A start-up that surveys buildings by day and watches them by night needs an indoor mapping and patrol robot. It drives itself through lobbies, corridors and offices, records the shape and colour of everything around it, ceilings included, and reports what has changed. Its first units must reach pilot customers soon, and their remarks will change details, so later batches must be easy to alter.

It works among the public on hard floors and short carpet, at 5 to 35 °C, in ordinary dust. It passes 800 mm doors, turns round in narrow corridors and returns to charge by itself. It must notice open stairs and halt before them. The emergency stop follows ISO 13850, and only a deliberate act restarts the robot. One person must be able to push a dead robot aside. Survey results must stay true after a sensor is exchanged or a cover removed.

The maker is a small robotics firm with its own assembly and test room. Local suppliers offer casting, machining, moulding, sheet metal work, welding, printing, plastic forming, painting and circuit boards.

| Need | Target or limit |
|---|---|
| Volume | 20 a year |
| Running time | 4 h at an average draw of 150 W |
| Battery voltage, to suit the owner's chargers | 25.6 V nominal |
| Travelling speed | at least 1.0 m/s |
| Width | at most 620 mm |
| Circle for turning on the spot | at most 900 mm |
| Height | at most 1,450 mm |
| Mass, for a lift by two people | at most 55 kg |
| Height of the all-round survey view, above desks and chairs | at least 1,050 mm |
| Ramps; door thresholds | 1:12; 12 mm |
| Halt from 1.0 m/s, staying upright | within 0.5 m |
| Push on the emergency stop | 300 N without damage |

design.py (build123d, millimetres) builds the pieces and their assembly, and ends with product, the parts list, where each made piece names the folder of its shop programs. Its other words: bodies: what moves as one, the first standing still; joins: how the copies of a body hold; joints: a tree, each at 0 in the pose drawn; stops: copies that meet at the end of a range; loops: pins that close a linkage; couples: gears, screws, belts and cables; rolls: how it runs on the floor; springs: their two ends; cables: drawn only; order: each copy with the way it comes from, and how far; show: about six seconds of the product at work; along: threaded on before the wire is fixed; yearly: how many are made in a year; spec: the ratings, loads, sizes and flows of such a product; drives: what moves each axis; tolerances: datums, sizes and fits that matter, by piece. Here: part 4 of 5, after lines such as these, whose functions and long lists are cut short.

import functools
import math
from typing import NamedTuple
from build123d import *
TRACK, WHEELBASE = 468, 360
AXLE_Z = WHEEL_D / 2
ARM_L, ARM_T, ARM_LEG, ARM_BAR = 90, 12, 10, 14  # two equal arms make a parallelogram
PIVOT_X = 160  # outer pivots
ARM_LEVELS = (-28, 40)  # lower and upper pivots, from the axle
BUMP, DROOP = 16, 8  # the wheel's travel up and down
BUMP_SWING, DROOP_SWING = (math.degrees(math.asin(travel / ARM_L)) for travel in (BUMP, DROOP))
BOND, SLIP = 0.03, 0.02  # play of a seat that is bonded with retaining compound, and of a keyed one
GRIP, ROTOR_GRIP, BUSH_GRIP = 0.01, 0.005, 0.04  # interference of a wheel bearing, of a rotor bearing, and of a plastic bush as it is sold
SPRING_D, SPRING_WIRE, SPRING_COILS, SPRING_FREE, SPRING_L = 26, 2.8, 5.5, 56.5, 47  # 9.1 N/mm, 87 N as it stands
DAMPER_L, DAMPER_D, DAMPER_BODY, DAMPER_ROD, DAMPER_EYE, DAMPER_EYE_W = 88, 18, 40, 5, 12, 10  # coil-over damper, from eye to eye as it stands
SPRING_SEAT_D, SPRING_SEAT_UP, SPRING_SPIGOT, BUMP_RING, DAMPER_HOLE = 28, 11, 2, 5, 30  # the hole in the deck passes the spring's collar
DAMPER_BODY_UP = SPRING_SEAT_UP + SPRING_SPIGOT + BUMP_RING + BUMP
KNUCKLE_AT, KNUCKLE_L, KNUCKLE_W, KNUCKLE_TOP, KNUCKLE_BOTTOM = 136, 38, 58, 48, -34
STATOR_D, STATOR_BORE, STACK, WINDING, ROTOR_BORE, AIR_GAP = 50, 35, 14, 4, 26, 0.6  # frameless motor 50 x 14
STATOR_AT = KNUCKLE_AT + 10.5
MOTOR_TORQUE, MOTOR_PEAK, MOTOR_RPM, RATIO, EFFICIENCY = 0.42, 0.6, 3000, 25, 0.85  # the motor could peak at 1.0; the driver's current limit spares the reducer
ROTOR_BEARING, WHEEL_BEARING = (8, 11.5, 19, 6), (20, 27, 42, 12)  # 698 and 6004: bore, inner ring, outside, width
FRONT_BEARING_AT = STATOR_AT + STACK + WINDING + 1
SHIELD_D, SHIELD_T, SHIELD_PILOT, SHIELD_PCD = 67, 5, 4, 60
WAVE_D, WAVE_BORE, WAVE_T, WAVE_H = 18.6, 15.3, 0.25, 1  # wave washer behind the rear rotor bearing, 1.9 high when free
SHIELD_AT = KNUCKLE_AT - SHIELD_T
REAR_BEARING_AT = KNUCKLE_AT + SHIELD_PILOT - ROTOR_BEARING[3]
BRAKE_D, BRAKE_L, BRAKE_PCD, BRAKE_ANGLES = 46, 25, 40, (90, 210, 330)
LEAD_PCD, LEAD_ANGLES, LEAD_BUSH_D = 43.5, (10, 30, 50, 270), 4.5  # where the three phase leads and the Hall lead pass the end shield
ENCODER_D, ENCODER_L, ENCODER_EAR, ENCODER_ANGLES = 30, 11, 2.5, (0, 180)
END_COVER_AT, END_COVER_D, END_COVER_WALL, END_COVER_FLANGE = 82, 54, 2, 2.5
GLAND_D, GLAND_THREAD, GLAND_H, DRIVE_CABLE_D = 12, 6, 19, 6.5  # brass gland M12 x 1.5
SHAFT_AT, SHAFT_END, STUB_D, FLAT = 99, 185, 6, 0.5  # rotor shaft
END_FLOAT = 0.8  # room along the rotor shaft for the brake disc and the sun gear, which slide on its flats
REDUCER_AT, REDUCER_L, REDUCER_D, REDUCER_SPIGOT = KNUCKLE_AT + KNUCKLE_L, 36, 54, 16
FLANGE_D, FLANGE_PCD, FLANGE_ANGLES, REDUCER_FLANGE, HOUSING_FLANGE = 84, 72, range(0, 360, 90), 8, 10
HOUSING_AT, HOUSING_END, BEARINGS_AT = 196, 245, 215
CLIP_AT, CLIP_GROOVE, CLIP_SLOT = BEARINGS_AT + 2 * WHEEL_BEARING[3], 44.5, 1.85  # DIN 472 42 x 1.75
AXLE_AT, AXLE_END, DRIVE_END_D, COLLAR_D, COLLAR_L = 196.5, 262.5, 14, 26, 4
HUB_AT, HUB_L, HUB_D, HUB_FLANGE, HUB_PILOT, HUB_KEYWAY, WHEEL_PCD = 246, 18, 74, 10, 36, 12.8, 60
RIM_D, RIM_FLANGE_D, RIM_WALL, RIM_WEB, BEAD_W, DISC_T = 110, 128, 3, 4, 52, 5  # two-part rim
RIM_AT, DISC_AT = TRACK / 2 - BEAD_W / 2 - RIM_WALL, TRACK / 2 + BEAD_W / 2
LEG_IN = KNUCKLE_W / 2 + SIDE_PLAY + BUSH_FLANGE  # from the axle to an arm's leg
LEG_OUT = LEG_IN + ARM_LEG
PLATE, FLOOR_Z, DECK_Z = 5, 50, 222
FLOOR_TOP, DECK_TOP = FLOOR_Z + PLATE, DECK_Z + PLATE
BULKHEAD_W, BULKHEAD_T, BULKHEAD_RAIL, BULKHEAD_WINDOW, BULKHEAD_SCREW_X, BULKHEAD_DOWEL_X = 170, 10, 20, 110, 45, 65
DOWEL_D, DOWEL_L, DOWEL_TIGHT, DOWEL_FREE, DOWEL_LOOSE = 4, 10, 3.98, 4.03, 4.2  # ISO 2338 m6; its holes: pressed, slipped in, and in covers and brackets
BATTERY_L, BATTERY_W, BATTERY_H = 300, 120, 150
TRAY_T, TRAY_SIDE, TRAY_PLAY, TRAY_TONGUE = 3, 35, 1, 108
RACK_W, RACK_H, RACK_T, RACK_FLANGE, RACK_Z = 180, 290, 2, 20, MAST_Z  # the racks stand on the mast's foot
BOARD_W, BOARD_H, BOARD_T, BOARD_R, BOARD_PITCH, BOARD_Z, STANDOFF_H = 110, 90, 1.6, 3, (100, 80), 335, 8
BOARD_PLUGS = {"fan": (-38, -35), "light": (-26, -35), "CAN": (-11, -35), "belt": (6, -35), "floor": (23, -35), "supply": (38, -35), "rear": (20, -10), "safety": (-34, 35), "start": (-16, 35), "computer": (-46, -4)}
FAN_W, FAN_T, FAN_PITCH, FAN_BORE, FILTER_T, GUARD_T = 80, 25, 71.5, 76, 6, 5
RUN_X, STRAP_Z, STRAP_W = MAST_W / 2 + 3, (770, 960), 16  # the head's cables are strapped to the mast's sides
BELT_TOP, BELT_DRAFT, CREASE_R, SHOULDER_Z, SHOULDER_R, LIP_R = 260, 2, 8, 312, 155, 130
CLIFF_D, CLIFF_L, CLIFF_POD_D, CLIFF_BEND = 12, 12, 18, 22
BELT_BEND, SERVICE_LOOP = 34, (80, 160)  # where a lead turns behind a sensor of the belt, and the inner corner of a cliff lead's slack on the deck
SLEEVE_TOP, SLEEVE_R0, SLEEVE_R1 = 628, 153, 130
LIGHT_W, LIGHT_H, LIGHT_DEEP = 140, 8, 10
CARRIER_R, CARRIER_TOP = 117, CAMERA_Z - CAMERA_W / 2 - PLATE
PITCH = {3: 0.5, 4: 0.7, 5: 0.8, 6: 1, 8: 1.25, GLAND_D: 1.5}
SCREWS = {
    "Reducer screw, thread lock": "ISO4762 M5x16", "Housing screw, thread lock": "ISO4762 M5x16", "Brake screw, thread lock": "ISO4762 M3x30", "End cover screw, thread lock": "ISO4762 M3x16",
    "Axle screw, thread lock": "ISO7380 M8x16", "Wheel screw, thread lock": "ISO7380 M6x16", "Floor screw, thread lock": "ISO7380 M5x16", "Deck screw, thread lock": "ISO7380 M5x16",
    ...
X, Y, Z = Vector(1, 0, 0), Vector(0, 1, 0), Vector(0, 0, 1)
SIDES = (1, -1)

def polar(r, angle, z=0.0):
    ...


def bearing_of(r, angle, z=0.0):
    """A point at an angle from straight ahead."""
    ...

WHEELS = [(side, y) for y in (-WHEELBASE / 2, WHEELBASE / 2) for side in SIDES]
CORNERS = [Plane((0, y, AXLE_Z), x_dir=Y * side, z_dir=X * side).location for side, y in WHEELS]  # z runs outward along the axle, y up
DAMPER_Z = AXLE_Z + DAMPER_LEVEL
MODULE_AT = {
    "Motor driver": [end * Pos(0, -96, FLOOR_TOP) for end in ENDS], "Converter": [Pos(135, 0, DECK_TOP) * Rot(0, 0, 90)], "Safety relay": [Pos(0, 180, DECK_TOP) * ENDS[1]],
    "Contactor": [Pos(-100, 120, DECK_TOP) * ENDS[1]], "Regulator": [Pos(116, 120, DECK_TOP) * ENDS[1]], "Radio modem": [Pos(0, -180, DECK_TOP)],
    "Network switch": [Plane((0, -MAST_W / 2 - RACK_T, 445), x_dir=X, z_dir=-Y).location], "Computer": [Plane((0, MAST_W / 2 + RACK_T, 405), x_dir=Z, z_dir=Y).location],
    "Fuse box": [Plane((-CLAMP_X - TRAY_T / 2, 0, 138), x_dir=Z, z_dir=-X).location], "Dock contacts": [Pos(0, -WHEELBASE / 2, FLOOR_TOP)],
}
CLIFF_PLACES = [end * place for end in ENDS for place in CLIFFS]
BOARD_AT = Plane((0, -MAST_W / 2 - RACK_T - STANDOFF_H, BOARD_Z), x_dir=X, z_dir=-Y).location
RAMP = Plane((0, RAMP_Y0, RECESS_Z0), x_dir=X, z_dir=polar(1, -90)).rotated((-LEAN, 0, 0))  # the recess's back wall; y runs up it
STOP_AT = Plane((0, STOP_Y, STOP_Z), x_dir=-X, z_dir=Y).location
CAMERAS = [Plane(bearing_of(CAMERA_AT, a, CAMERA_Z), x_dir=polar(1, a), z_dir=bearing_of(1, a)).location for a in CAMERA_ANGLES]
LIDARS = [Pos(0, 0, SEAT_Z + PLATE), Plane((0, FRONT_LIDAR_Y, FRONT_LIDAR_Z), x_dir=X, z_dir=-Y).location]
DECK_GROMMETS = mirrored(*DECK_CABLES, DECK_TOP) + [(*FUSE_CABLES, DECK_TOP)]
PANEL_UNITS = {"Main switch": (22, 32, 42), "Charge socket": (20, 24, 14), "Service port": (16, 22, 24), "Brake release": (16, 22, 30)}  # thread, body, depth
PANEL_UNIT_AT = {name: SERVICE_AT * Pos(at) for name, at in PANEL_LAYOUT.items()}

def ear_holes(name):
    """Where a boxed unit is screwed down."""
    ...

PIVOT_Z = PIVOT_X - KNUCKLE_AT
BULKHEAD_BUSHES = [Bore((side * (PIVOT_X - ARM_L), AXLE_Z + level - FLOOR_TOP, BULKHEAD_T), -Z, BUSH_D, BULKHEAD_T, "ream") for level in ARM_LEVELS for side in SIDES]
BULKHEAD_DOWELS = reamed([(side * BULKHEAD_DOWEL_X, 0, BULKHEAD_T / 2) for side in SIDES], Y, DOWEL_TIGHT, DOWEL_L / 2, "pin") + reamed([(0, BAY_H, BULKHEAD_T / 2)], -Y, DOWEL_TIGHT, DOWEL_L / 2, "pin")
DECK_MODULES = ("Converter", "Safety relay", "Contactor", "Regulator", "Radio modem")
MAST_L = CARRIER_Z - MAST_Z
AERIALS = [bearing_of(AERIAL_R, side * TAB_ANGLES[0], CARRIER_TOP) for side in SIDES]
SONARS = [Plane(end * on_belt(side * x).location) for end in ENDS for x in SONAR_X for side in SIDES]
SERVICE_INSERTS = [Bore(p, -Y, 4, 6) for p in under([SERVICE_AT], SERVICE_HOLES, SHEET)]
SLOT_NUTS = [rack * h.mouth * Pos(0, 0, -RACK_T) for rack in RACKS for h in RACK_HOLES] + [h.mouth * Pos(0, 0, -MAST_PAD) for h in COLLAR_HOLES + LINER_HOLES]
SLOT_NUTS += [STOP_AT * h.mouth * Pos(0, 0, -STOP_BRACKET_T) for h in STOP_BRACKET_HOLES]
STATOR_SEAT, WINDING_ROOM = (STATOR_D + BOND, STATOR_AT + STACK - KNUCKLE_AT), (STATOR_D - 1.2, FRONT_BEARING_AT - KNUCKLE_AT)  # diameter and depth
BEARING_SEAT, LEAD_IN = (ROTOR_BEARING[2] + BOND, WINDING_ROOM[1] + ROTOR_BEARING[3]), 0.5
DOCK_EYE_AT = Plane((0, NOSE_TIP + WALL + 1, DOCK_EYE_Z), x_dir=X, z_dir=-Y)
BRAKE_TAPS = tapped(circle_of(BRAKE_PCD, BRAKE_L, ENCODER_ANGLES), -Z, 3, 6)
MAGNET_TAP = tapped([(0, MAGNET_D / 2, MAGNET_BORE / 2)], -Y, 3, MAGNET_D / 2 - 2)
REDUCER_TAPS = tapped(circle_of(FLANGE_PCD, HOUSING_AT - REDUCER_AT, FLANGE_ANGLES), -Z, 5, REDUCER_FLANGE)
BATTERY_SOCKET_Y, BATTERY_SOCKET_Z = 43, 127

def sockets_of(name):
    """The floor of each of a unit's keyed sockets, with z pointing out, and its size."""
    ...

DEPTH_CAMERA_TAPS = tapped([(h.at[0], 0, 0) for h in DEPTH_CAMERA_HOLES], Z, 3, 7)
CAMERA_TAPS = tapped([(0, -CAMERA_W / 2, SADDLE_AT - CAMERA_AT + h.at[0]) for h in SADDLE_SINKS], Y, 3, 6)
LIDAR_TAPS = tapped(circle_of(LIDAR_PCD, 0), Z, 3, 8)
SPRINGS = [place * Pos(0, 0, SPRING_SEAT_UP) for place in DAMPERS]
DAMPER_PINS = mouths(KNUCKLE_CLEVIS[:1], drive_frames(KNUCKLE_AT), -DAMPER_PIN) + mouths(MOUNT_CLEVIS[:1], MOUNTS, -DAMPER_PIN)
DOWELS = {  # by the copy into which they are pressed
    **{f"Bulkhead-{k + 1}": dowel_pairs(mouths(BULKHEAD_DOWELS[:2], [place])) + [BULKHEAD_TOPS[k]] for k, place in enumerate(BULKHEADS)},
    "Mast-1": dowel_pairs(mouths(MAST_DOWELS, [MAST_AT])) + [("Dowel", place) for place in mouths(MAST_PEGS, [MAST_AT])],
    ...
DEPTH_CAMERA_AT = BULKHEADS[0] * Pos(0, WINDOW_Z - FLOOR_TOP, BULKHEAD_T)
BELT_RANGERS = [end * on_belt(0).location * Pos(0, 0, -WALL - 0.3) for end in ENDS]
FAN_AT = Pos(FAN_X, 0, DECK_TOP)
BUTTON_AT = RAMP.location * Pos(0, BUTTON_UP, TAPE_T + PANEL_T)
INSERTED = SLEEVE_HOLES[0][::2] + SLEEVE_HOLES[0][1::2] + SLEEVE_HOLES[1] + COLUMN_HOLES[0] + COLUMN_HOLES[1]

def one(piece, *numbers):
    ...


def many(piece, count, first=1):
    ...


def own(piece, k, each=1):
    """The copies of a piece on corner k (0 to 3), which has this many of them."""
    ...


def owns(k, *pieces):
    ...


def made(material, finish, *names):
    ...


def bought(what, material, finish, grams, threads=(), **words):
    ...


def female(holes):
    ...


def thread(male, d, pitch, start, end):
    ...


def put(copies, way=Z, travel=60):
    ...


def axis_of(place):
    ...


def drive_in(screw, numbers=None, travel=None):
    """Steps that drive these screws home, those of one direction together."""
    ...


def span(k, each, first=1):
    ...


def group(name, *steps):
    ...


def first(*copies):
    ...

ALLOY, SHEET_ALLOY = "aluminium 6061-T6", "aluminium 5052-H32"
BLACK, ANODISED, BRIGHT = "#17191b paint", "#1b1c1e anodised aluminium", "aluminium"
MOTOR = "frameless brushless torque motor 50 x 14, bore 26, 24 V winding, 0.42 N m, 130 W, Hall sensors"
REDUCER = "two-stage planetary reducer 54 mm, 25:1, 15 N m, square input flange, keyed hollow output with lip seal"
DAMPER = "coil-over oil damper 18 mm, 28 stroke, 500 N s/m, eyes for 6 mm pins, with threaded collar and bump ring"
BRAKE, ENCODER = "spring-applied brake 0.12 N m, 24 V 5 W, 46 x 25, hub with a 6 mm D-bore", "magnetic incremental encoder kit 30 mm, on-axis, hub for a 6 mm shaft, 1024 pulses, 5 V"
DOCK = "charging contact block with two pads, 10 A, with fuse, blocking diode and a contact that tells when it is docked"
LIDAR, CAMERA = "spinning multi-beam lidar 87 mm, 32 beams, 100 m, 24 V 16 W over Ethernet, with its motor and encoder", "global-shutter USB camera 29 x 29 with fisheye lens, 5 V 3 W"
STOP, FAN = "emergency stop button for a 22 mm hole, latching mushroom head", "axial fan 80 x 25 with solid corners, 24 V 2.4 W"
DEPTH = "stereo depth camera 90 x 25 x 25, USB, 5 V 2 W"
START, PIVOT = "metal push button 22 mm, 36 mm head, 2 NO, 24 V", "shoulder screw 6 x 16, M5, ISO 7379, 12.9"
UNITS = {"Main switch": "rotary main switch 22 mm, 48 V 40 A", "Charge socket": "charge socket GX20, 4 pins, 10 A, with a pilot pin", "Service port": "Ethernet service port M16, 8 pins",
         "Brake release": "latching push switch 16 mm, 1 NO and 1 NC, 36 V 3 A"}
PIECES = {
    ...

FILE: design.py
    **made("steel C45", "steel", "Axle spacer"),
    **made("spring steel", "blackened steel", "Spring"),
    **made(SHEET_ALLOY, BRIGHT, "Battery tray", "Battery clamp", "Battery keeper", "Electronics rack"),
    **made(SHEET_ALLOY, BLACK, "Wheel well", "Battery door", "Fuse door", "Service panel", "Lidar bracket"),
    **made(SHEET_ALLOY, "yellow paint", "Stop bracket"),
    **made("PA12", BLACK, "Nose cover", "Tail cover", "Recess liner", "Head front", "Head rear", "Collar front", "Collar rear"),
    **made("PA12", "grey plastic", "Sleeve lug", "Filter holder"),
    **made("ABS V0", "#24282d paint", "Base shell"),
    **made("ABS", "#5d6066 paint", "Sleeve front", "Sleeve rear"),
    **made("ABS", BLACK, "Column front", "Column rear"),
    **made("ABS", "#2c3138 paint", "Head lid"),
    **made("acrylic", "#08090a plastic", "Base window"),
    **made("acrylic", "#45443f plastic", "Recess panel"),
    **made("acrylic", "#e6dfe8 plastic", "Light bar"),
    **made("FR4", "green", "Control board"),
    **{name: {"bought": size, "finish": "blackened steel"} for name, size in SCREWS.items()},
    "Rotor bearing outer ring": {"bought": "BEARING 698"}, "Rotor bearing inner ring": {"bought": "BEARING 698"},
    "Wheel bearing outer ring": {"bought": "BEARING 6004"}, "Wheel bearing inner ring": {"bought": "BEARING 6004"},
    "Nose insert": {"bought": "INSERT M4x6"}, "Cover insert": {"bought": "INSERT M3x5"}, "Dowel": {"bought": f"ISO2338 {DOWEL_D}x{DOWEL_L}"},
    "Diamond pin": bought("diamond locating pin, shank 4 m6, head 3.97, 10 long, hardened and ground", "alloy steel, hardened", "steel", 0.8),
    "Outer pivot, thread lock": bought(PIVOT, "alloy steel 12.9", "steel", 7.3, thread(True, 5, 0.8, -2.4, -9.5)),
    "Inner pivot, thread lock": bought(PIVOT, "alloy steel 12.9", "steel", 7.3, thread(True, 5, 0.8, -2.4, -9.5)),
    "Pivot bush": bought("flanged plain bush 6 x 8 x 10, flange 12, plastic", "filled pa6 with solid lubricant", "dark grey plastic", 0.4),
    "Damper pin, thread lock": bought("shoulder screw 6 x 20, M5, ISO 7379, 12.9", "alloy steel 12.9", "steel", 8.2, thread(True, 5, 0.8, -2.4, -9.5)),
    "Damper body": bought(DAMPER, "aluminium", ANODISED, 28, thread(True, DAMPER_D, 1, DAMPER_BODY_UP + 14, DAMPER_BODY_UP + DAMPER_BODY - 1)),
    "Damper collar": bought(DAMPER, "aluminium", ANODISED, 4, thread(False, DAMPER_D, 1, -SPRING_SPIGOT, 4)),
    "Damper rod": bought(DAMPER, "hard-chromed steel, aluminium eye and seat", "blackened steel", 15), "Bump buffer": bought(DAMPER, "polyurethane", "black rubber", 1),
    "Wave washer": bought("wave spring washer for bearing 626, 18.6 x 15.3 x 0.25, 25 N", "spring steel", "bright steel", 0.172, flexible=True),
    "Breather plug": bought("breather plug M5 with a membrane, 10 mm head", "stainless steel 304", "stainless steel", 2.6, thread(True, 5, 0.8, 0, -3.5)),
    "Droop buffer": bought("self-adhesive rubber buffer 16 x 12", "polyurethane", "black rubber", 2),
    "Slot nut": bought("T-slot nut for profile, slot 8, M5, drop-in with ball, steel", "mild steel", "zinc steel", 14.3, thread(False, 5, 0.8, 1.2, -6.4)),
    "Sensor grommet": bought("split rubber grommet for a 10 mm hole in a 5 mm panel, 3 mm cable", "rubber", "black rubber", 0.7),
    "Cable bush": bought("nylon snap bush, a cable grommet for a 25 mm hole in a 5 mm panel", "pa6", "black plastic", 1.3, flexible=True),
    "Drive gland": bought("brass cable gland M12 x 1.5, cable 3 to 6.5 mm, IP68", "brass", "nickel", 15, thread(True, GLAND_D, PITCH[GLAND_D], 0, -GLAND_THREAD)),
    "Lead bush": bought("nylon insulating shoulder bush 4.5 x 9, bore 3.5", "pa6", "white plastic", 0.1),
    "Cable strap": bought("hook-and-loop cable strap 16 mm wide", "pa6", "black plastic", 4, flexible=True),
    "Motor stator": bought(MOTOR, "laminated silicon steel", "steel", 69), "Motor windings": bought(MOTOR, "copper, potted", "copper", 43),
    "Motor rotor": bought(MOTOR, "steel ring with neodymium magnets", "nickel", 49), "Motor Hall sensors": bought(MOTOR, "glass-epoxy board", "green", 2),
    "Brake body": bought(BRAKE, "mild steel S235", "zinc steel", 148, female(BRAKE_TAPS)), "Brake plate": bought(BRAKE, "mild steel S235", "nitrided grey steel", 29),
    "Brake disc": bought(BRAKE, "steel hub, aluminium disc with linings", "black linings", 13),
    "Encoder reader": bought(ENCODER, "aluminium", ANODISED, 15), "Encoder ring": bought(ENCODER, "brass with a magnet", "brass", 8, female(MAGNET_TAP)),
    "Reducer housing": bought(REDUCER, "aluminium with steel ring gear", BRIGHT, 315, female(REDUCER_TAPS)),
    "Reducer output": bought(REDUCER, "steel", "steel", 140), "Reducer sun gear": bought(REDUCER, "steel", "steel", 9),
    "Circlip": bought("bore circlip DIN 472 42 x 1.75, groove 44.5 x 1.85", "spring steel", "blackened spring steel", 5.4, flexible=True),
    "Drive key": bought("parallel key DIN6885 A 5 x 5 x 12, steel C45", "steel C45", "bright steel", 2.1),
    "Hub key": bought("parallel key DIN6885 A 6 x 6 x 14, steel C45", "steel C45", "bright steel", 3.6),
    "Axle washer": bought("thick washer DIN 6340 M8, 23 x 4, tempered", "steel C45, tempered to 350 HV", "blackened steel", 11.3),
    "Tyre": bought("foam-filled rubber tyre 204 x 60, cross ribs, for a two-part rim of 110, 60 kg", "rubber", "#222426 rubber", 650),
    "Battery": bought("LiFePO4 battery pack 25.6 V 30 Ah with protection board (BMS), thermistor, 40 A fuse, a charge port fused at 10 A and an auxiliary output fused at 2 A", "ABS case with cells", "#23446b plastic", 7000),
    "Battery pad": bought("self-adhesive EPDM foam strip 25 x 6", "foam", "black foam", 1.2),
    "Panel tape": bought("double-sided acrylic foam tape 0.5 mm, cut from the roll", "foam", "grey foam", 4),
    "Motor driver": bought("two-channel brushless servo driver 18 to 36 V, 2 x 25 A peak, CAN, encoder and Hall inputs, two-channel safe torque off, separately fed brake outputs with a release input", "aluminium", ANODISED, 220),
    "Converter": bought("DC-DC converter 18 to 36 V in, 12 V out, 150 W", "aluminium", BRIGHT, 280),
    "Regulator": bought("buck-boost DC-DC regulator 18 to 36 V in, 24 V out, 120 W, three outputs with electronic fuses", "aluminium", BRIGHT, 190),
    "Dock contacts": bought(DOCK, "pa6", "black plastic", 55), "Dock pad": bought(DOCK, "brass", "nickel", 6),
    "Safety relay": bought("two-channel safety relay 24 V with monitored manual reset, feedback loop, two enable inputs and four safety contacts", "pa6", "yellow plastic", 130),
    "Contactor": bought("DC contactor 24 V coil, 60 A, with mirror contact and precharge circuit", "pa6", "black plastic", 120),
    "Fuse box": bought("fuse box with three blade fuses, 30, 7.5 and 7.5 A, 58 V", "pa6", "black plastic", 80),
    "Radio modem": bought("Wi-Fi and LTE modem, USB, 5 V 4 W", "pc", "grey plastic", 140),
    "Network switch": bought("Ethernet switch with power over Ethernet, 4 ports, 24 V 3 W", "steel sheet", "#30507a paint", 220),
    "Computer": bought("industrial computer 170 x 170, 12 V 45 W, 2 TB solid-state storage, 8 USB, RS-232, Ethernet", "aluminium", ANODISED, 1400),
    "Standoff": {"bought": f"STANDOFF M3x{RACK_T + STANDOFF_H}"}, "Clinch nut": {"bought": "CLINCH M4"},
    "Fan frame": bought(FAN, "pbt, glass-filled", "black plastic", 44), "Fan rotor": bought(FAN, "pbt, glass-filled", "dark grey plastic", 30),
    "Fan filter": bought("fan dust filter 80 x 80 with frame", "pa6", "grey plastic", 14), "Fan guard": bought("finger guard 80 x 80 for a fan", "pa6", "black plastic", 10),
    "Emergency stop body": bought(STOP, "pa6", "black plastic", 14, thread(True, 22, 1.5, -13, -0.5)), "Emergency stop button": bought(STOP, "pa6", "red plastic", 14),
    "Emergency stop nut": bought("fixing nut M22 x 1.5", "pa6", "grey plastic", 4, thread(False, 22, 1.5, 0, 6)),
    "Emergency stop contacts": bought("snap-on contact block for a 22 mm button, 2 NC, 24 V 2 A", "pa6", "grey plastic", 28),
    "Start button": bought(START, "stainless steel 304", "#d9cdb2 paint", 45, thread(True, 22, 1, -16, 0)), "Start button nut": bought(START, "brass", "nickel", 5, thread(False, 22, 1, 0, 3)),
    **{name: bought(what, "brass and pa6", "nickel", grams, thread(True, PANEL_UNITS[name][0], 1, 0, 9)) for (name, what), grams in zip(UNITS.items(), (70, 20, 22, 18))},
    **{name + " nut": bought(what, "brass", "nickel", 4, thread(False, PANEL_UNITS[name][0], 1, 0, 3)) for name, what in UNITS.items()},
    "Depth camera": bought(DEPTH, "aluminium", "#101113 paint", 70, female(DEPTH_CAMERA_TAPS)), "Depth camera lens": bought(DEPTH, "glass", "#4a56b8 plastic", 2),
    "Depth camera projector": bought(DEPTH, "glass", "#f0b088 plastic", 2),
    "Dock sensor": bought("infrared dock sensor 30 x 15, 24 V, RS-485 with a set address", "pc", "#0c0d0f plastic", 8),
    "Range finder": bought("laser range finder 22 x 12, 24 V, RS-485 with a set address", "pc", "#0c0d0f plastic", 5),
    "Cliff sensor": bought("time-of-flight range sensor 12 mm, 8 x 8 zones over 45 degrees, 2 m, 60 Hz, 24 V, RS-485 with a set address", "pc", "#0c0d0f plastic", 3),
    "Sonar": bought("ultrasonic sensor 20 mm for a panel hole, 24 V, RS-485 with a set address", "pa6", "#303235 plastic", 9),
    "LED strip": bought("LED strip 24 V 2 W, self-adhesive", "silicone", "white plastic", 3),
    "Camera": bought(CAMERA, "aluminium", "#101113 paint", 130, female(CAMERA_TAPS)), "Camera lens": bought(CAMERA, "glass", "#2a1216 plastic", 6),
    "Inertial unit": bought("inertial unit, USB, 5 V 1 W", "aluminium", "#c8641e paint", 35),
    "Radio aerial": bought("stub aerial for Wi-Fi and LTE, M6 stud", "pc", "black plastic", 12, thread(True, 6, 1, 0, -PLATE)),
    "Lidar base": bought(LIDAR, "aluminium", "#8b8e94 paint", 190, female(LIDAR_TAPS)), "Lidar window": bought(LIDAR, "polycarbonate", "#12323a plastic", 17),
    "Lidar rotor": bought(LIDAR, "aluminium", "dark grey plastic", 150), "Lidar top": bought(LIDAR, "aluminium", "#77736a paint", 90),
}

NAMES = ("front right", "front left", "rear right", "rear left")  # as seen from ahead
BODIES, JOINTS, JOINS, LOOPS, STOPS, COUPLES, DRIVES, COILS = {"frame": ["Floor plate-1"]}, [], [], [], [], [], [], []
CORNER_BUILD, CORNER_HANG, WHEEL_FIT = [], [], []

for k, (name, (side, y)) in enumerate(zip(NAMES, WHEELS)):
    out = X * side
    arms, bushes, pivots = (one("Suspension arm", k + 1, k + 5), [own("Pivot bush", k + 4 * level, 2) for level in (0, 1)], [own("Inner pivot, thread lock", k + 4 * level, 2) for level in (0, 1)])
    rotor_rings = [one(f"Rotor bearing {ring} ring", k + 1, k + 5) for ring in ("outer", "inner")]
    wheel_rings = [one(f"Wheel bearing {ring} ring", k + 1, k + 5) for ring in ("outer", "inner")]
    knuckle, shaft, shield, housing, axle, rim, tyre = owns(k, "Knuckle", "Rotor shaft", "End shield", "Bearing housing", "Axle", "Rim", "Tyre")
    BODIES[f"{name} lower arm"], BODIES[f"{name} upper arm"] = ([arms[level], *bushes[level], *pivots[level]] for level in (0, 1))
    BODIES[f"{name} knuckle"] = (owns(k, "Knuckle", "Motor stator", "Motor windings", "Motor Hall sensors", "End shield", "Brake body", "Brake plate", "Encoder reader", "End cover", "Drive gland", "Reducer housing", "Bearing housing", "Circlip")
                                 + rotor_rings[0] + wheel_rings[0] + own("Lead bush", k, 4) + own("Outer pivot, thread lock", k, 4) + own("Reducer screw, thread lock", k, 4) + own("Housing screw, thread lock", k, 4) + own("Brake screw, thread lock", k, 3) + own("End cover screw, thread lock", k, 4)
                                 + own("Encoder screw, thread lock", k, 2) + own("Breather plug", k, 2) + owns(k, "Wave washer", "Damper pin, thread lock"))
    BODIES[f"{name} damper"], BODIES[f"{name} damper rod"] = owns(k, "Damper body", "Damper collar"), owns(k, "Damper rod", "Bump buffer", "Spring")
    BODIES[f"{name} rotor"] = owns(k, "Rotor shaft", "Motor rotor", "Brake disc", "Encoder ring", "Magnet screw, thread lock", "Reducer sun gear") + rotor_rings[1]
    BODIES[f"{name} wheel"] = owns(k, "Axle", "Reducer output", "Drive key", "Hub key", "Axle spacer", "Hub", "Axle washer", "Axle screw, thread lock", "Rim", "Tyre", "Wheel disc") + wheel_rings[1] + own("Wheel screw, thread lock", k, 4)
    inner, outer = ([[side * x, y, AXLE_Z + level] for level in ARM_LEVELS] for x in (PIVOT_X - ARM_L, PIVOT_X))
    lifting, eyes = [0, -side, 0], [[side * PIVOT_X, y, DAMPER_Z + up] for up in (0, DAMPER_L)]
    JOINTS += [
        {"name": f"{name} suspension", "type": "hinge", "on": "frame", "moves": f"{name} lower arm", "at": inner[0], "axis": lifting, "range": [-DROOP_SWING, BUMP_SWING]},
        {"name": f"{name} upper arm", "type": "hinge", "on": "frame", "moves": f"{name} upper arm", "at": inner[1], "axis": lifting, "range": [-DROOP_SWING, BUMP_SWING]},
        {"name": f"{name} knuckle", "type": "hinge", "on": f"{name} lower arm", "moves": f"{name} knuckle", "at": outer[0], "axis": lifting, "range": [-BUMP_SWING, DROOP_SWING]},
        {"name": f"{name} damper", "type": "hinge", "on": "frame", "moves": f"{name} damper", "at": eyes[1], "axis": lifting, "range": [-1.5, 0.5]},
        {"name": f"{name} damper rod", "type": "slide", "on": f"{name} damper", "moves": f"{name} damper rod", "at": eyes[0], "axis": list(Z), "range": [-DROOP, BUMP]},
        {"name": f"{name} wheel", "type": "hinge", "on": f"{name} knuckle", "moves": f"{name} wheel", "at": [side * TRACK / 2, y, AXLE_Z], "axis": [1, 0, 0]},
        {"name": f"{name} rotor", "type": "hinge", "on": f"{name} knuckle", "moves": f"{name} rotor", "at": [side * (STATOR_AT + STACK / 2), y, AXLE_Z], "axis": [1, 0, 0]},
    ]
    LOOPS += [{"between": [f"{name} upper arm", f"{name} knuckle"], "at": outer[1], "axis": lifting}, {"between": [f"{name} damper rod", f"{name} knuckle"], "at": eyes[0], "axis": lifting}]
    STOPS += [{"joint": f"{name} suspension", "at": BUMP_SWING, "between": owns(k, "Damper body", "Bump buffer")}, {"joint": f"{name} suspension", "at": -DROOP_SWING, "between": owns(k, "End cover", "Droop buffer")}]
    COUPLES += [{"follows": f"{name} rotor", "drive": f"{name} wheel", "ratio": RATIO, "between": owns(k, "Reducer sun gear", "Reducer output"), "unit": True}]
    DRIVES += [{"joint": f"{name} wheel", "by": owns(k, "Motor stator", "Motor rotor"), "rated": round(MOTOR_TORQUE * RATIO * EFFICIENCY, 1), "peak": round(MOTOR_PEAK * RATIO * EFFICIENCY), "speed": 6 * MOTOR_RPM / RATIO, "brake": True}]
    COILS += [{"copy": f"Spring-{k + 1}", "from": [f"{name} knuckle", list(SPRINGS[k].position)], "to": [f"{name} damper", list(SPRINGS[k].position + Z * SPRING_L)]}]  # its lower seat is pinned to the knuckle
    JOINS += [[f"Motor stator-{k + 1}", knuckle, "glue"], [f"Motor rotor-{k + 1}", shaft, "glue"], [f"Droop buffer-{k + 1}", "Floor plate-1", "glue"],
              [rotor_rings[0][0], knuckle, "glue"], [f"Circlip-{k + 1}", housing, "snap"]]
    JOINS += [[bush, shield, "glue"] for bush in own("Lead bush", k, 4)]
    JOINS += [[part, shaft, "press"] for part in rotor_rings[1]] + [[ring, housing, "press"] for ring in wheel_rings[0]] + [[ring, axle, "press"] for ring in wheel_rings[1]]
    JOINS += [[bush, arms[level], "press"] for level in (0, 1) for bush in bushes[level]]
    rear = Y * side  # the drive's own x
    CORNER_BUILD += [
        group(f"{name} rotor", first(shaft), put(own("Motor rotor", k), -out, 70), put([rings[0] for rings in rotor_rings], out, 25), put([rings[1] for rings in rotor_rings], -out, 45)),
        group(f"{name} shield", first(shield), put(own("Lead bush", k, 4), -out, 12), put(own("Wave washer", k), out, 10)),
        group(f"{name} damper", first(*owns(k, "Damper body", "Damper rod", "Bump buffer")), put(own("Spring", k), Z, 90), put(own("Damper collar", k), Z, 45)),
        group(f"{name} cover", first(f"End cover-{k + 1}"), put(own("Drive gland", k), -out, 10)),
        group(f"{name} axle", first(axle), put(own("Drive key", k), rear, 15)),
        group(f"{name} spindle", first(housing), *[put([rings[n] for rings in wheel_rings], out, 40) for n in (0, 1)], put(own("Circlip", k), out, 12), put(f"@{name} axle", -out, 70), put(own("Axle spacer", k), out, 30)),
        *[group(f"{name} arm {level + 1}", first(arms[level]), *[put(bush, Y * -side * way, 12) for bush, way in zip(bushes[level], SIDES)]) for level in (0, 1)],
        group(f"{name} drive", first(knuckle), put(owns(k, "Reducer housing", "Reducer sun gear", "Reducer output"), out, 10), drive_in("Reducer screw, thread lock", span(k, 4), 36),
              [put(plug, rear * way, 8) for plug, way in zip(own("Breather plug", k, 2), SIDES)],
              put(owns(k, "Motor stator", "Motor windings", "Motor Hall sensors"), -out, 35), put(f"@{name} rotor", -out, 55), put(f"@{name} shield", -out, 50),
              put(owns(k, "Brake body", "Brake plate", "Brake disc"), -out, 40), drive_in("Brake screw, thread lock", span(k, 3), 45),
              put(own("Encoder ring", k), -out, 10), drive_in("Magnet screw, thread lock", span(k, 1)), put(own("Encoder reader", k), -out, 15), drive_in("Encoder screw, thread lock", span(k, 2), 20),
              put(f"@{name} cover", -out, 45), drive_in("End cover screw, thread lock", span(k, 4), 65), put(f"@{name} spindle", out, 20), drive_in("Housing screw, thread lock", span(k, 4), 75),
              put(own("Hub key", k), rear, 40), put(own("Hub", k), out, 20), put(own("Axle washer", k), out, 5), drive_in("Axle screw, thread lock", span(k, 1)),
              put(f"@{name} arm 1", -Z, 30), put(f"@{name} arm 2", Z, 30), put(own("Outer pivot, thread lock", k, 4)[::2], rear, 26), put(own("Outer pivot, thread lock", k, 4)[1::2], -rear, 26),
              put(f"@{name} damper", Z, 20), put(own("Damper pin, thread lock", k), rear, 32)),
        group(f"{name} tyre", first(rim), put(tyre, out, 60), put(own("Wheel disc", k), out, 10)),
    ]
    CORNER_HANG += [put(f"@{name} drive", Z, 200), put([pair[0] for pair in pivots], Y * side, 26), put([pair[1] for pair in pivots], -Y * side, 26)]
    WHEEL_FIT += [put(f"@{name} tyre", out, 70), *drive_in("Wheel screw, thread lock", span(k, 4))]

for k, name in enumerate(("top scan", "front scan")):
    BODIES[name] = own("Lidar rotor", k)
    JOINTS += [{"name": name, "type": "hinge", "on": "frame", "moves": name, "at": list(LIDARS[k].position), "axis": list(axis_of(LIDARS[k]))}]
    DRIVES += [{"joint": name, "by": owns(k, "Lidar base", "Lidar rotor"), "rated": 0.01, "peak": 0.03, "speed": 7200}]  # 20 Hz; the torques inside the unit are estimates
BODIES["fan"] = one("Fan rotor")
JOINTS += [{"name": "fan", "type": "hinge", "on": "frame", "moves": "fan", "at": list(FAN_AT.position), "axis": list(Z)}]

INSERT_HOSTS = ["Sleeve lug-1"] * 2 + ["Sleeve lug-2"] * 2 + (["Collar front-1"] * 2 + ["Collar rear-1"] * 2) * 2 + ["Head front-1"] * 2 + ["Head rear-1"] * 2 + ["Tail cover-1"] * 4
INSERT_WAYS = [-h.along for h in INSERTED + SERVICE_INSERTS]
JOINS += [[f"Cover insert-{n + 1}", host, "press"] for n, host in enumerate(INSERT_HOSTS)] + [[f"Nose insert-{n + 1}", ("Nose cover-1", "Tail cover-1")[n // 4], "press"] for n in range(8)]
JOINS += [[bush, f"Bulkhead-{k + 1}", "press"] for k in range(4) for bush in many("Pivot bush", 4, 17 + 4 * k)]
JOINS += [[f"Cable bush-{n + 1}", ("Deck-1", "Head carrier-1")[n >= len(DECK_GROMMETS)], "snap"] for n in range(7)] + [["Emergency stop contacts-1", "Emergency stop body-1", "snap"]]
JOINS += [[grommet, "Deck-1", "snap"] for grommet in many("Sensor grommet", 4)]
PINNED, counts = {host: [] for host in DOWELS}, {"Dowel": 0, "Diamond pin": 0}
for host, pins in DOWELS.items():
    for kind, _ in pins:
        counts[kind] += 1
        PINNED[host] += one(kind, counts[kind])
JOINS += [[pin, host, "press"] for host, pins in PINNED.items() for pin in pins]
CLINCHED = {"Electronics rack-1": many("Standoff", 4) + many("Clinch nut", 2), "Electronics rack-2": many("Clinch nut", 4, 3), "Battery clamp-1": many("Clinch nut", 2, 7), "Battery keeper-1": many("Clinch nut", 2, 9)}
JOINS += [[part, host, "press"] for host, parts in CLINCHED.items() for part in parts]
JOINS += [[pad, "Dock contacts-1", "glue"] for pad in many("Dock pad", 2)]
JOINS += [[strap, "Mast-1", "tie"] for strap in many("Cable strap", 2)]
JOINS += [[part, host, "glue"] for parts, host in ((many("Sonar", len(SONARS)) + many("Range finder", 2) + ["Light bar-1"], "Base shell-1"), (["Base window-1", "Dock sensor-1", *many("Cliff sensor", 2)], "Nose cover-1"),
                                                   (many("Cliff sensor", 2, 3), "Tail cover-1"), (["Battery pad-1"], "Battery clamp-1"), (["Battery pad-2"], "Battery keeper-1"),
                                                   (["LED strip-1"], "Light bar-1"), (["Recess panel-1", "Recess liner-1"], "Panel tape-1")) for part in parts]
JOINS += [[*owns(k, "Camera lens", "Camera"), "glue"] for k in range(len(CAMERAS))]


def inserts_of(host):
    return [put(f"Cover insert-{n + 1}", INSERT_WAYS[n], 10) for n, name in enumerate(INSERT_HOSTS) if name == host]


def cover_parts(k):
    """The inserts and cliff sensors of the nose (0) or the tail (1)."""
    return [put(many("Nose insert", 2, 4 * k + 1), -Z, 14), put(many("Nose insert", 2, 4 * k + 3), Z, 10), *[put(f"Cliff sensor-{n}", axis_of(CLIFF_PLACES[n - 1]), 16) for n in span(k, 2)]]


def press_dowels(host, start=0, end=None):
    """Each goes in along its hole."""
    return [put(pin, axis_of(place), DOWEL_L + 2) for pin, (_, place) in zip(PINNED[host], DOWELS[host])][start:end]


MODULE_SCREWS, count = {}, 1
for name, places in MODULE_AT.items():
    MODULE_SCREWS[name], count = range(count, count + len(places) * len(ear_holes(name))), count + len(places) * len(ear_holes(name))


def fit_module(name, way=Z, parts=()):
    return [put([*many(name, len(MODULE_AT[name])), *parts], way, 60), *drive_in("Module screw, nylon patch", MODULE_SCREWS[name], 60)]


ORDER = group(
    "robot", CORNER_BUILD,
    [group(f"bulkhead {k + 1}", first(f"Bulkhead-{k + 1}"), put(many("Pivot bush", 4, 17 + 4 * k), Y * (1 - 2 * (k % 2)), 12), press_dowels(f"Bulkhead-{k + 1}"),
           [put(["Depth camera-1", "Depth camera projector-1", *many("Depth camera lens", 2)], -Y, 10), *drive_in("Depth camera screw")] * (k == 0)) for k in range(4)],
    group("foot", first("Mast foot-1"), press_dowels("Mast foot-1")),
    group("mast", first("Mast-1"), press_dowels("Mast-1"), put("@foot", -Z, 10), drive_in("Mast screw")),
    group("deck", first("Deck-1"), put("@mast", Z, 20), drive_in("Foot screw"), put(many("Damper mount", 4), Z, 10), drive_in("Mount screw, thread lock"), put("Filter holder-1", -Z, 10), drive_in("Holder screw, nylon patch"),
          put(many("Pillar", 4), Z, 10), drive_in("Pillar screw", range(1, 5)), put(many("Cable bush", 5) + many("Sensor grommet", 4), Z, 12)),
    group("front rack", first("Electronics rack-1"), put(CLINCHED["Electronics rack-1"], Y, 14), put("Control board-1", -Y, 20), drive_in("Board screw"), fit_module("Network switch", -Y)),
    group("rear rack", first("Electronics rack-2"), put(CLINCHED["Electronics rack-2"], -Y, 14), fit_module("Computer", Y)),
    group("nose", first("Nose cover-1"), cover_parts(0), put("Base window-1", -Y, 12), put("Dock sensor-1", Y, 140)),
    group("service panel", first("Service panel-1"), put([f"{name}-1" for name in UNITS], -Y, 25), put([f"{name} nut-1" for name in UNITS], Y, 22)),
    group("tail", first("Tail cover-1"), cover_parts(1), inserts_of("Tail cover-1"), put("@service panel", Y, 60), drive_in("Service panel screw", travel=16)),
    group("shell", first("Base shell-1"), [put(f"Sonar-{n + 1}", p.z_dir, 25) for n, p in enumerate(SONARS)],
          [{"put": own("Range finder", k), "path": [list(axis_of(place) * -10), [0, 0, -50]]} for k, place in enumerate(BELT_RANGERS)],
          put("Light bar-1", Z, 10), put("LED strip-1", Z, 10)),
    [group(f"lug {k}", first(f"Sleeve lug-{k}"), inserts_of(f"Sleeve lug-{k}")) for k in (1, 2)],
    [group(name.lower(), first(f"{name}-1"), inserts_of(f"{name}-1")) for name in ("Collar front", "Collar rear", "Head front", "Head rear")],
    group("recess", first("Recess liner-1"), put("Panel tape-1", -Y, 90), put("Recess panel-1", -Y, 90), put("Start button-1", RAMP.z_dir, 90), {"put": ["Start button nut-1"], "path": [list(RAMP.z_dir * -28), [90, 0, 0]]}),
    group("stop button", first("Stop bracket-1"), put(["Emergency stop body-1", "Emergency stop button-1"], Y, 25), put("Emergency stop nut-1", -Y, 70), put("Emergency stop contacts-1", -Y, 60)),
    [group(f"camera {k + 1}", first(*owns(k, "Camera", "Camera lens")), put(own("Camera saddle", k), -Z, 10), drive_in("Camera screw", span(k, 2))) for k in range(5)],
    [group(name, first(host), put(owns(k, "Lidar base", "Lidar window", "Lidar rotor", "Lidar top"), axis_of(LIDARS[k]), 15), drive_in("Lidar screw", span(k, 4)))
     for k, (name, host) in enumerate((("top lidar", "Lidar seat-1"), ("front lidar", "Lidar bracket-1")))],
    group("clamp", first("Battery clamp-1"), put(CLINCHED["Battery clamp-1"], X, 30), put("Battery pad-1", X, 30)),
    group("keeper", first("Battery keeper-1"), put(CLINCHED["Battery keeper-1"], -X, 10), put("Battery pad-2", -X, 30)),
    group("battery door", first("Battery door-1"), put("@keeper", -X, 10), drive_in("Keeper screw")),
    [group(f"pin pillar {k}", first(f"Pin pillar-{k}"), press_dowels(f"Pin pillar-{k}")) for k in (1, 2)],
    group("carrier", first("Head carrier-1"), put(many("Pillar", 3, 5), Z, 10), [put(f"@pin pillar {k}", Z, 10) for k in (1, 2)], drive_in("Pillar screw", range(5, 10)), put(many("Cable bush", 2, 6), Z, 12), put(many("Radio aerial", 2), Z, 10),
          put("Inertial unit-1", Z, 90), drive_in("Inertial unit screw", travel=95), press_dowels("Head carrier-1", start=-2), put("@front lidar", -Z, 20), drive_in("Bracket screw", travel=14)),

    first("Floor plate-1"), [put(f"@bulkhead {k + 1}", Z, 20) for k in range(4)], put(many("Post", 4), Z, 20), drive_in("Floor screw, thread lock"),
    [put(many("Wheel well", 2, 2 * k + 1), X * side, 80) for k, side in enumerate(SIDES)], drive_in("Well screw"),
    put(many("Droop buffer", 4), Z, 180), fit_module("Dock contacts", parts=many("Dock pad", 2)), CORNER_HANG,
    put("Battery tray-1", Z, 180), drive_in("Tray screw"), put("@clamp", Z, 180), drive_in("Clamp screw"), fit_module("Fuse box", -X), fit_module("Motor driver"),
    put("@deck", Z, 80), drive_in("Deck screw, thread lock"), [put(f"Damper pin, thread lock-{n + 1}", axis_of(DAMPER_PINS[n]), 32) for n in range(4, 8)],
    put(many("Slot nut", len(SLOT_NUTS)), Z, MAST_L), [{"put": [f"@{name} rack"], "path": [[0, 0, 3], list(way * 80)]} for name, way in (("front", -Y), ("rear", Y))], drive_in("Rack screw"),
    [step for name in DECK_MODULES for step in fit_module(name)], put(["Fan frame-1", "Fan rotor-1"]), put("Fan guard-1"), drive_in("Fan screw, nylon patch"),
    put("@nose", -Y, 140), put("@tail", Y, 140), drive_in("Nose screw"),
    put("@shell", Z, MAST_L + 40), put("@lug 1", Z, 30), put("@lug 2", Z, 30), drive_in("Shell screw, nylon patch"), put("@collar front", -Y, 140), put("@collar rear", Y, 140), drive_in("Collar screw, thread lock"),
    put("@recess", -Y, 90), drive_in("Liner screw, thread lock"), put("@stop button", Y, 30), drive_in("Stop bracket screw"),
    put("@carrier", Z, 130), drive_in("Carrier screw"), put("@head front", -Y, 210), put("@head rear", Y, 140), drive_in("Head screw, thread lock", travel=70),
    [{"put": [f"@camera {k + 1}"], "path": [list(axis_of(place) * -24), [0, 0, 100]]} for k, place in enumerate(CAMERAS)], press_dowels("Head carrier-1", end=-2), drive_in("Saddle screw", travel=70),
    put("@top lidar", Z, 20), drive_in("Seat screw"), put("Head lid-1", Z, 110), drive_in("Lid screw"), put("Lidar hood-1", Z, 25), drive_in("Hood screw, thread lock"),
    [{"put": [strap], "in_place": "wound"} for strap in many("Cable strap", 2)],
    put("Sleeve front-1", -Y, 200), put("Sleeve rear-1", Y, 200), put("Column front-1", -Y, 200), put("Column rear-1", Y, 200), drive_in("Cover screw"),
    put("Battery-1", X, 400), put("@battery door", X, 100), put("Fan filter-1", -X, 90), put("Fuse door-1", -X, 80), drive_in("Door screw"), WHEEL_FIT,
)["steps"]


def fit(d, z, grade, position=0.03):
    """A round seat about the piece's z axis."""
    return {"at": [0, 0, z], "d": d, "size": grade, "position": position, "ra": 0.8}


def placed(at, band=0.05):
    """A plane face, held this close to its place."""
    return {"at": list(at), "place": band}


def pinned(holes, position=0.03):
    """Reamed holes for dowels or bushes."""
    return [{"at": list(Vector(h.at) + h.along * 2), "d": h.d, "size": [0, 0.012], "position": position} for h in holes]


def seated(face, *features):
    """Datum A is the face on which the piece seats, B its first seat."""
    return {"general": "ISO 2768-mK", "datums": [list(face), list(Vector(features[0]["at"]) + X * features[0]["d"] / 2)], "features": list(features)}


TOLERANCES = {
    "Knuckle": seated((0, KNUCKLE_TOP - 5, 0), fit(STATOR_SEAT[0], STATOR_SEAT[1] / 2, "H7"), fit(BEARING_SEAT[0], BEARING_SEAT[1] - 2, "H7"),
                      placed((REDUCER_SPIGOT / 2 + 0.7, 0, BEARING_SEAT[1])), *[placed((side * KNUCKLE_W / 2, 10, PIVOT_Z)) for side in SIDES]),
    "End shield": seated((SHIELD_D / 2 - 1, 0, SHIELD_T), fit(STATOR_D, SHIELD_T + 1, "h7"), fit(ROTOR_BEARING[2], SHIELD_T, "H7"), placed((WAVE_BORE / 2, 0, REAR_BEARING_AT - WAVE_H - SHIELD_AT))),
    "Rotor shaft": seated((ROTOR_BEARING[1] / 2 - 1, 0, FRONT_BEARING_AT - SHAFT_AT), *[fit(ROTOR_BEARING[0] + ROTOR_GRIP, at + 2 - SHAFT_AT, [-0.004, 0.005]) for at in (FRONT_BEARING_AT, REAR_BEARING_AT)],  # 8 k6
                          fit(ROTOR_BORE - BOND, STATOR_AT + 5 - SHAFT_AT, "h7"), *[fit(STUB_D, at - SHAFT_AT, "h7") for at in (SHIELD_AT + END_FLOAT + 0.5, REDUCER_AT - END_FLOAT - 0.5)],
                          placed((ROTOR_BEARING[1] / 2 - 1, 0, REAR_BEARING_AT + ROTOR_BEARING[3] - SHAFT_AT))),
    "Bearing housing": seated((FLANGE_D / 2 - 1, 0, 0), fit(REDUCER_D, 5, "H7"), fit(WHEEL_BEARING[2] - GRIP, BEARINGS_AT + 5 - HOUSING_AT, [-0.008, 0.017])),  # 42 K7
    "Axle": seated((COLLAR_D / 2 - 1, 0, BEARINGS_AT - AXLE_AT), fit(WHEEL_BEARING[0] + GRIP, BEARINGS_AT + 5 - AXLE_AT, [-0.008, 0.007]),  # 20 k6, opened by 0.002 at the top
                   fit(WHEEL_BEARING[0] - SLIP, CLIP_AT + 4 - AXLE_AT, "h7"), fit(DRIVE_END_D - SLIP, 0.8, "h7")),
    "Hub": seated((WHEEL_PCD / 2, 0, HUB_FLANGE), fit(WHEEL_BEARING[0], HUB_L / 2, "H7"), fit(HUB_PILOT - 0.05, HUB_FLANGE + 3, "h8")),
    "Rim": seated((WHEEL_PCD / 2, 0, DISC_AT - RIM_AT - RIM_WEB), fit(HUB_PILOT, DISC_AT - RIM_AT - 1, "H8", 0.05)),
    "Wheel disc": seated((WHEEL_PCD / 2, 0, 0), fit(HUB_PILOT, 2, "H8", 0.05)),
    "Suspension arm": {"general": "ISO 2768-mK", "datums": [[ARM_L / 2, LEG_OUT, 0]], "features": [placed((ARM_L / 2, y, 0)) for y in (LEG_IN, -LEG_IN, -LEG_OUT)]},
    "Bulkhead": seated((0, 0, BULKHEAD_T / 2), *pinned(BULKHEAD_DOWELS[:2] + BULKHEAD_BUSHES)),
}

SAME, END = None, ...  # a corner keeps the last corner's coordinate, or takes the cable end's
POWER, SUPPLY, SIGNAL, DATA, BUS = "red rubber", "#c8641e rubber", "grey rubber", "#2f5fa8 rubber", "black rubber"


def rounded(corners, radius):
    """Points and directions along straight runs whose corners are bent to this radius."""
    runs = [b - a for a, b in zip(corners, corners[1:])]
    way = [(corners[0], runs[0])]
    for corner, before, after in zip(corners[1:], runs, runs[1:]):
        reach = radius * math.tan(math.radians(before.get_angle(after)) / 2)
        way += [(corner - before.normalized() * reach, before), (corner + after.normalized() * reach, after)]
    way += [(corners[-1], runs[-1])]
    return [way[0]] + [b for a, b in zip(way, way[1:]) if (b[0] - a[0]).length > 0.5]


def cable(d, finish, through):
    return {"d": d, "finish": finish, "through": [[body, [round(v, 2) for v in point], [round(v, 3) for v in heading.normalized()]] for body, point, heading in through]}


def wire(d, finish, start, *rest, body="frame"):
    """A cable from a terminal round its corners to another, bent to 3.3 diameters."""
    corners, end = [Vector(start)], Vector(rest[-1])
    for corner in rest[:-1]:
        corners += [Vector(*[last if v is SAME else goal if v is END else v for v, last, goal in zip(corner, corners[-1], end)])]
    return cable(d, finish, [(body, *point) for point in rounded(corners + [end], 3.3 * d)])


def on(place, *point):
    return (place * Pos(point)).position


def plug(name, k, copy=0):
    return (MODULE_AT[name][copy] * sockets_of(name)[k][0]).position


def board_plug(name):
    return on(BOARD_AT, *BOARD_PLUGS[name], BOARD_T + 6)


def panel_plug(name, x=0, up=0):
    return on(PANEL_UNIT_AT[name], x, up, -PANEL_UNITS[name][2])


def battery_plug(z):
    return BATTERY_L / 2 - 8, BATTERY_SOCKET_Y, FLOOR_TOP + TRAY_T + BATTERY_SOCKET_Z + z


def drive_cables(k):
    """One hybrid cable from the driver, with a loop for the suspension's travel; in the end cover it parts into three phase leads and the Hall, brake and encoder leads."""
    (side, y), corner, body = WHEELS[k], CORNERS[k], f"{NAMES[k]} knuckle"
    socket, inward, loop_z = plug("Motor driver", 3 + 3 * side * (1 - 2 * (k // 2)), k // 2), Y * -math.copysign(1, y), 152
    turn, gap = SHIELD_AT - BRAKE_L - ENCODER_L - 2.5, END_COVER_D / 2 - END_COVER_WALL - 1

    def lead(d, finish, core, angle, *rest):
        """core: the angle at which it lies in the hybrid cable."""
        way = [polar(2.2, core, END_COVER_AT), polar(2.2, core, turn), *[polar(r, angle, at) for r, at in ((gap, turn), *rest)]]
        return wire(d, finish, *[on(corner, *point) for point in way], body=body)

    run = [Vector(side * 30, y, loop_z) + inward * 36, Vector(socket.X, socket.Y, loop_z), socket]
    past_shield = ((gap, SHIELD_AT - 5), (gap - 1.5, SHIELD_AT - 1.2))
    return [
        cable(DRIVE_CABLE_D, SUPPLY, [(body, on(corner, 0, 0, at), X * -side) for at in (END_COVER_AT, END_COVER_AT - GLAND_H)] + [("frame", *point) for point in rounded(run, 24)]),
        *[lead(1.4, POWER, core, angle, *past_shield, (gap - 1.7, STATOR_AT - WINDING)) for core, angle in zip((-30, 30, 90), LEAD_ANGLES)],
        lead(1.2, SIGNAL, 270, LEAD_ANGLES[3], *past_shield, (gap - 1.7, STATOR_AT - WINDING - 1.2)),
        lead(1.4, BUS, 150, 150, (gap, SHIELD_AT - 18), (BRAKE_D / 2, SHIELD_AT - 12)),
        wire(1.6, DATA, on(corner, 0, 0, END_COVER_AT), on(corner, 0, 0, turn + 2.5), body=body),
    ]


def belt_link(a, b):
    """The sensor bus loops on from the back of one sensor to the next; each is its place and its depth."""
    (first_at, first_deep), (next_at, next_deep) = a, b
    x = math.copysign(5, next_at.position.X * -next_at.position.Y)
    return wire(3, BUS, on(first_at, x, 0, -first_deep), on(first_at, x, 0, -BELT_BEND), on(next_at, -x, 0, -BELT_BEND), on(next_at, -x, 0, -next_deep))


def cliff_link(sonar, cliff):
    """From a cliff sensor up through the deck to the outer sonar, with a service loop, so that it is plugged while the base shell is held raised."""
    x = math.copysign(5, sonar.position.X * -sonar.position.Y)
    behind = on(sonar, x, 0, -BELT_BEND)
    loop = [(SAME, math.copysign(SERVICE_LOOP[1], behind.Y), DECK_TOP + 2), (math.copysign(SERVICE_LOOP[0], behind.X), SAME, SAME), (SAME, behind.Y, SAME)]
    return wire(3, BUS, on(cliff, 0, 0, -CLIFF_L), on(cliff, 0, 0, -CLIFF_BEND), (SAME, SAME, END), *loop, behind, on(sonar, x, 0, -16))


BELT_CHAINS = [[(BELT_RANGERS[end], 8)] + [(place.location, 16) for place in SONARS[4 * end:4 * end + 4][k::2]] for end in (0, 1) for k in (0, 1)]

# Rails
#   25.6 V, 40 A  battery (BMS, 40 A fuse; 20 to 29.2 V) - main switch - fuse box, 2 x 4 mm2
#   25.6 V, 10 A  charge socket and dock contacts (dead behind their diode) - the pack's fused charge port
#   25.6 V, 2 A   the pack's fused auxiliary output - brake release - both drivers' release inputs; it works with the main switch off or the stop pressed
#   25.6 V, 30 A  fuse box - contactor with precharge - two motor drivers, 2 x 4 mm2 each; four motors take 22 A at their rated torque, 31 A at the drivers' current limit
#   25.6 V, 7.5 A fuse box - converter - 12 V, 12 A for the computer, whose USB ports give 5 V to the cameras, depth camera, inertial unit and modem
#   25.6 V, 7.5 A fuse box - regulator - 24 V, 5 A: network switch with both lidars, 1.6 A; safety relay with contactor coil and four brakes, 1.2 A; control board with fan, light and sensors, 0.5 A
# Drives      each motor, its Hall sensors, brake and encoder: one channel of the front or rear driver, by a hybrid cable; both drivers on the control board's CAN bus
# Drivers     both have the same sockets: 0 and 6 the motors, 1 the supply, 2 and 4 the stop and release lines, 3 and 5 CAN; each pair is looped through, and the rear driver terminates the bus
# Stop        both contacts of the stop button - safety relay, whose contacts cut both safe-torque-off channels of the drivers, the brakes' 24 V and the contactor's coil
# Reset       only the start button's second contact, in series with the contactor's mirror contact; its two cores cross the control board on bare tracks
# Enable      the relay also drops when the charger's plug is in, the brake release is latched, or the control board withdraws its permit at a drop or an obstacle; none of these can start it
# Sensors     on the board's RS-485 bus, each with its address: a range finder, four sonars and two cliff sensors on its belt plug, as many on its rear plug; the dock sensor on its floor plug,
#             whose lead goes on to the dock contacts' signal
# Others      fan and LED strip: switched by the control board; start button: its input; control board - computer: RS-232
CABLES = [
    *[lead for k in range(4) for lead in drive_cables(k)],
    *[belt_link(a, b) for chain in BELT_CHAINS for a, b in zip(chain, chain[1:])],
    *[cliff_link(chain[-1][0], cliff) for chain, cliff in zip(BELT_CHAINS, CLIFF_PLACES)],
    # battery, service panel and dock
    wire(8, POWER, battery_plug(-8), (173, SAME, SAME), (SAME, 97, SAME), (90, SAME, SAME), (44, 118, 176), (END, 160, END), panel_plug("Main switch", -7)),
    wire(6, POWER, battery_plug(8), (164, SAME, SAME), (SAME, 88, SAME), (50, SAME, SAME), (END, 125, 182), (SAME, 165, END), panel_plug("Charge socket", -4)),
    wire(6, POWER, plug("Dock contacts", 0), (SAME, SAME, 180), (-8, -100, SAME), (SAME, -72, 214), (SAME, 72, SAME), (END, 105, 190), (SAME, 165, END), panel_plug("Charge socket", 4)),
    wire(3, SIGNAL, panel_plug("Charge socket", 0, -7), (SAME, 205, SAME), (END, SAME, END), panel_plug("Brake release", -6)),
    wire(3, SIGNAL, panel_plug("Brake release", 0, 5), (SAME, 190, SAME), (-24, 104, 185), (SAME, SAME, 275), (END, END, SAME), plug("Safety relay", 4)),
    wire(3, SUPPLY, panel_plug("Brake release", 0, -5), (SAME, 195, SAME), (END, 150, 135), (SAME, END, SAME), plug("Motor driver", 4, 1)),
    # supplies
    wire(7.5, POWER, panel_plug("Main switch", 7), (SAME, 160, SAME), (0, 122, SAME), (-30, 94, 170), (-100, SAME, SAME), (END, SAME, END), plug("Fuse box", 0)),
    wire(8, POWER, plug("Fuse box", 1), (SAME, 76, SAME), (SAME, SAME, 290), (END, END, SAME), plug("Contactor", 3)),
    wire(5, SUPPLY, plug("Fuse box", 2), (SAME, 66, SAME), (SAME, SAME, 256), (-60, SAME, SAME), (-30, 76, SAME), (25, SAME, SAME), (55, 84, 276), (END, END, SAME), plug("Regulator", 3)),
    wire(5, SUPPLY, plug("Fuse box", 3), (SAME, 45, SAME), (-159, 68, 205), (SAME, SAME, 248), (60, SAME, SAME), (100, 66, 256), (END, 52, 278), (SAME, END, SAME), plug("Converter", 1)),
    wire(7, POWER, plug("Contactor", 0), (SAME, SAME, 283), (-35, 95, SAME), (END, 100, SAME), (SAME, SAME, 210), (END, END, 150), plug("Motor driver", 1, 1)),
    wire(7, POWER, plug("Contactor", 1), (SAME, SAME, 283), (-97, 48, SAME), (SAME, -103, SAME), (-34, SAME, SAME), (SAME, SAME, 175), (END, END, 120), plug("Motor driver", 1)),
    wire(5, SUPPLY, plug("Converter", 0), (SAME, SAME, 296), (108, 30, SAME), (102, END, SAME), (END, SAME, SAME), plug("Computer", 0)),
    wire(4, SUPPLY, plug("Regulator", 2), (SAME, SAME, 268), (90, 152, SAME), (END, END, 272), plug("Safety relay", 0)),
    wire(4, SUPPLY, plug("Regulator", 1), (SAME, SAME, 268), (SAME, -40, SAME), (92, -76, 280), (END, SAME, END), board_plug("supply")),
    wire(4, SUPPLY, plug("Regulator", 0), (SAME, SAME, 276), (155, -10, SAME), (117, -48, 280), (112, -54, END), (76, -82, SAME), (END, SAME, SAME), plug("Network switch", 4)),
    # stop circuit
    wire(3, SIGNAL, plug("Safety relay", 5), (SAME, SAME, 272), (-100, 148, SAME), (END, END, 280), plug("Contactor", 2)),
    wire(5, SIGNAL, on(STOP_AT, -15, 0, -38), (RUN_X, SAME, SAME), (SAME, SAME, 845), (SAME, 29, 800), (SAME, SAME, 745), (SAME, 66, 700), (END, 84, 650), (SAME, SAME, 570), (SAME, 105, 520), (SAME, SAME, 282), (END, END, 274), plug("Safety relay", 2)),
    wire(4, SIGNAL, plug("Safety relay", 3), (SAME, SAME, 280), (-20, 120, 290), (-76, 100, 315), (-109, 66, 350), (SAME, -74, END), (END, SAME, SAME), board_plug("safety")),
    wire(4, SIGNAL, plug("Safety relay", 1), (SAME, SAME, 263), (-5, 95, SAME), (-33, 101, SAME), (SAME, SAME, 215), (END, END, SAME), plug("Motor driver", 2)),
    wire(4, SIGNAL, plug("Motor driver", 2, 1), (SAME, SAME, 215), (END, END, SAME), plug("Motor driver", 4)),
    wire(3, SIGNAL, on(BUTTON_AT, 0, 0, -32), (SAME, -47, 701), (-58, SAME, SAME), (SAME, -24, 667), (SAME, SAME, 605), (-66, -82, 575), (SAME, SAME, 410), (END, SAME, END), board_plug("start")),
    # control board
    wire(4, BUS, board_plug("CAN"), (SAME, -90, SAME), (END, -98, 265), (SAME, SAME, 205), (END, END, 150), plug("Motor driver", 5)),
    wire(4, BUS, plug("Motor driver", 3), (SAME, SAME, 215), (END, END, SAME), plug("Motor driver", 3, 1)),
    wire(3, BUS, board_plug("floor"), (SAME, -100, SAME), (26, -104, 265), (SAME, SAME, END), (END, -160, SAME), on(DOCK_EYE_AT.location, 6, 0, -8)),
    wire(3, BUS, on(DOCK_EYE_AT.location, -6, 0, -8), (SAME, -200, SAME), (END, END, 150), plug("Dock contacts", 1)),
    wire(3, BUS, board_plug("belt"), (SAME, -110, SAME), (14, -160, 280), (10, -212, 256), (END, -232, END), on(BELT_RANGERS[0], 0, 0, -8)),
    wire(3, BUS, board_plug("rear"), (SAME, -70, SAME), (99, SAME, 305), (SAME, 95, SAME), (55, 150, 285), (40, 205, 262), (END, 225, END), on(BELT_RANGERS[1], 0, 0, -8)),
    wire(3, SUPPLY, board_plug("fan"), (SAME, -74, SAME), (-85, SAME, 275), (END, -60, END), on(FAN_AT, 0, -FAN_W / 2, FAN_T - 4)),
    wire(3, SUPPLY, board_plug("light"), (SAME, -85, SAME), (END, -115, END), bearing_of(SLEEVE_R0 - LIGHT_DEEP - 2, -10, SHOULDER_Z + LIGHT_H / 2)),
    # computer and network
    wire(4, SIGNAL, board_plug("computer"), (SAME, -74, SAME), (-106, SAME, 296), (SAME, END, 292), (END, SAME, SAME), plug("Computer", 3)),
    wire(5, DATA, plug("Network switch", 3), (SAME, -90, SAME), (SAME, SAME, 420), (104, -66, 380), (SAME, -30, 286), (SAME, END, SAME), (END, SAME, SAME), plug("Computer", 4)),
    wire(4, BUS, plug("Radio modem", 0), (SAME, SAME, 276), (-105, -60, SAME), (SAME, END, 270), (END, SAME, SAME), plug("Computer", 2)),
    wire(4, BUS, on(DEPTH_CAMERA_AT, 45, 0, 11), (64, SAME, SAME), (SAME, SAME, 172), (30, SAME, SAME), (35, -104, SAME), (SAME, SAME, 268), (98, -66, SAME), (SAME, END, SAME), (END, SAME, SAME), plug("Computer", 1)),
    wire(5, DATA, panel_plug("Service port"), (SAME, 164, SAME), (-29, 111, SAME), (SAME, SAME, 346), (-110, 88, 388), (SAME, -64, SAME), (END, -95, 425), (SAME, SAME, END), plug("Network switch", 2)),
    # head
    wire(5, DATA, on(LIDARS[0], 0, 0, -9), (SAME, SAME, 1127), (-41, -3, SAME), (-76, 21, SAME), (SAME, SAME, 1050), (-RUN_X, 10, 995), (SAME, SAME, 740), (-76, 10, 665), (SAME, SAME, 575), (END, -88, 540), (SAME, SAME, END), plug("Network switch", 0)),

    wire(5, DATA, on(LIDARS[1], 0, 0, -9), (SAME, -70, SAME), (-64, -50, SAME), (-70, -10, 960), (-RUN_X, -12, 880), (SAME, SAME, 740), (-70, -10, 665), (SAME, SAME, 580), (END, -88, 556), (SAME, SAME, END), plug("Network switch", 1)),
    wire(2.5, BUS, Vector(AERIALS[1]) - Z * PLATE, (SAME, SAME, 1050), (-RUN_X, -20, 1020), (SAME, SAME, 750), (-80, -20, 700), (SAME, SAME, 570), (-58, -98, 520), (SAME, SAME, 300), (END, END, 275), plug("Radio modem", 1)),
    wire(2.5, BUS, Vector(AERIALS[0]) - Z * PLATE, (SAME, SAME, 1050), (RUN_X, -20, 1020), (SAME, SAME, 740), (66, -20, 665), (SAME, SAME, 570), (56, -100, 520), (SAME, SAME, 320), (END, END, 270), plug("Radio modem", 2)),
    wire(3, BUS, (8, 8, CARRIER_TOP + 15), (SAME, SAME, 1116), (51, 34, SAME), (75, 32, SAME), (SAME, SAME, 1055), (RUN_X, 23, 1005), (SAME, SAME, 725), (62, 36, 655), (SAME, SAME, 606), (45, END, 575), (END, SAME, 545), plug("Computer", 5)),
    wire(4, BUS, on(CAMERAS[0], 0, 0, 5), (SAME, -44, SAME), (8, SAME, 1130), (52, -10, 1137), (76, 20, SAME), (SAME, SAME, 1050), (RUN_X, 8, 995), (SAME, SAME, 735), (76, 20, 660), (SAME, SAME, 585), (END, END, 545), plug("Computer", 9)),
    wire(4, BUS, on(CAMERAS[1], 0, 0, 5), (45, -16, SAME), (SAME, SAME, 1125), (83, 22, SAME), (SAME, SAME, 1045), (RUN_X, 13, 985), (SAME, SAME, 745), (83, 22, 670), (SAME, SAME, 575), (END, END, 540), plug("Computer", 10)),
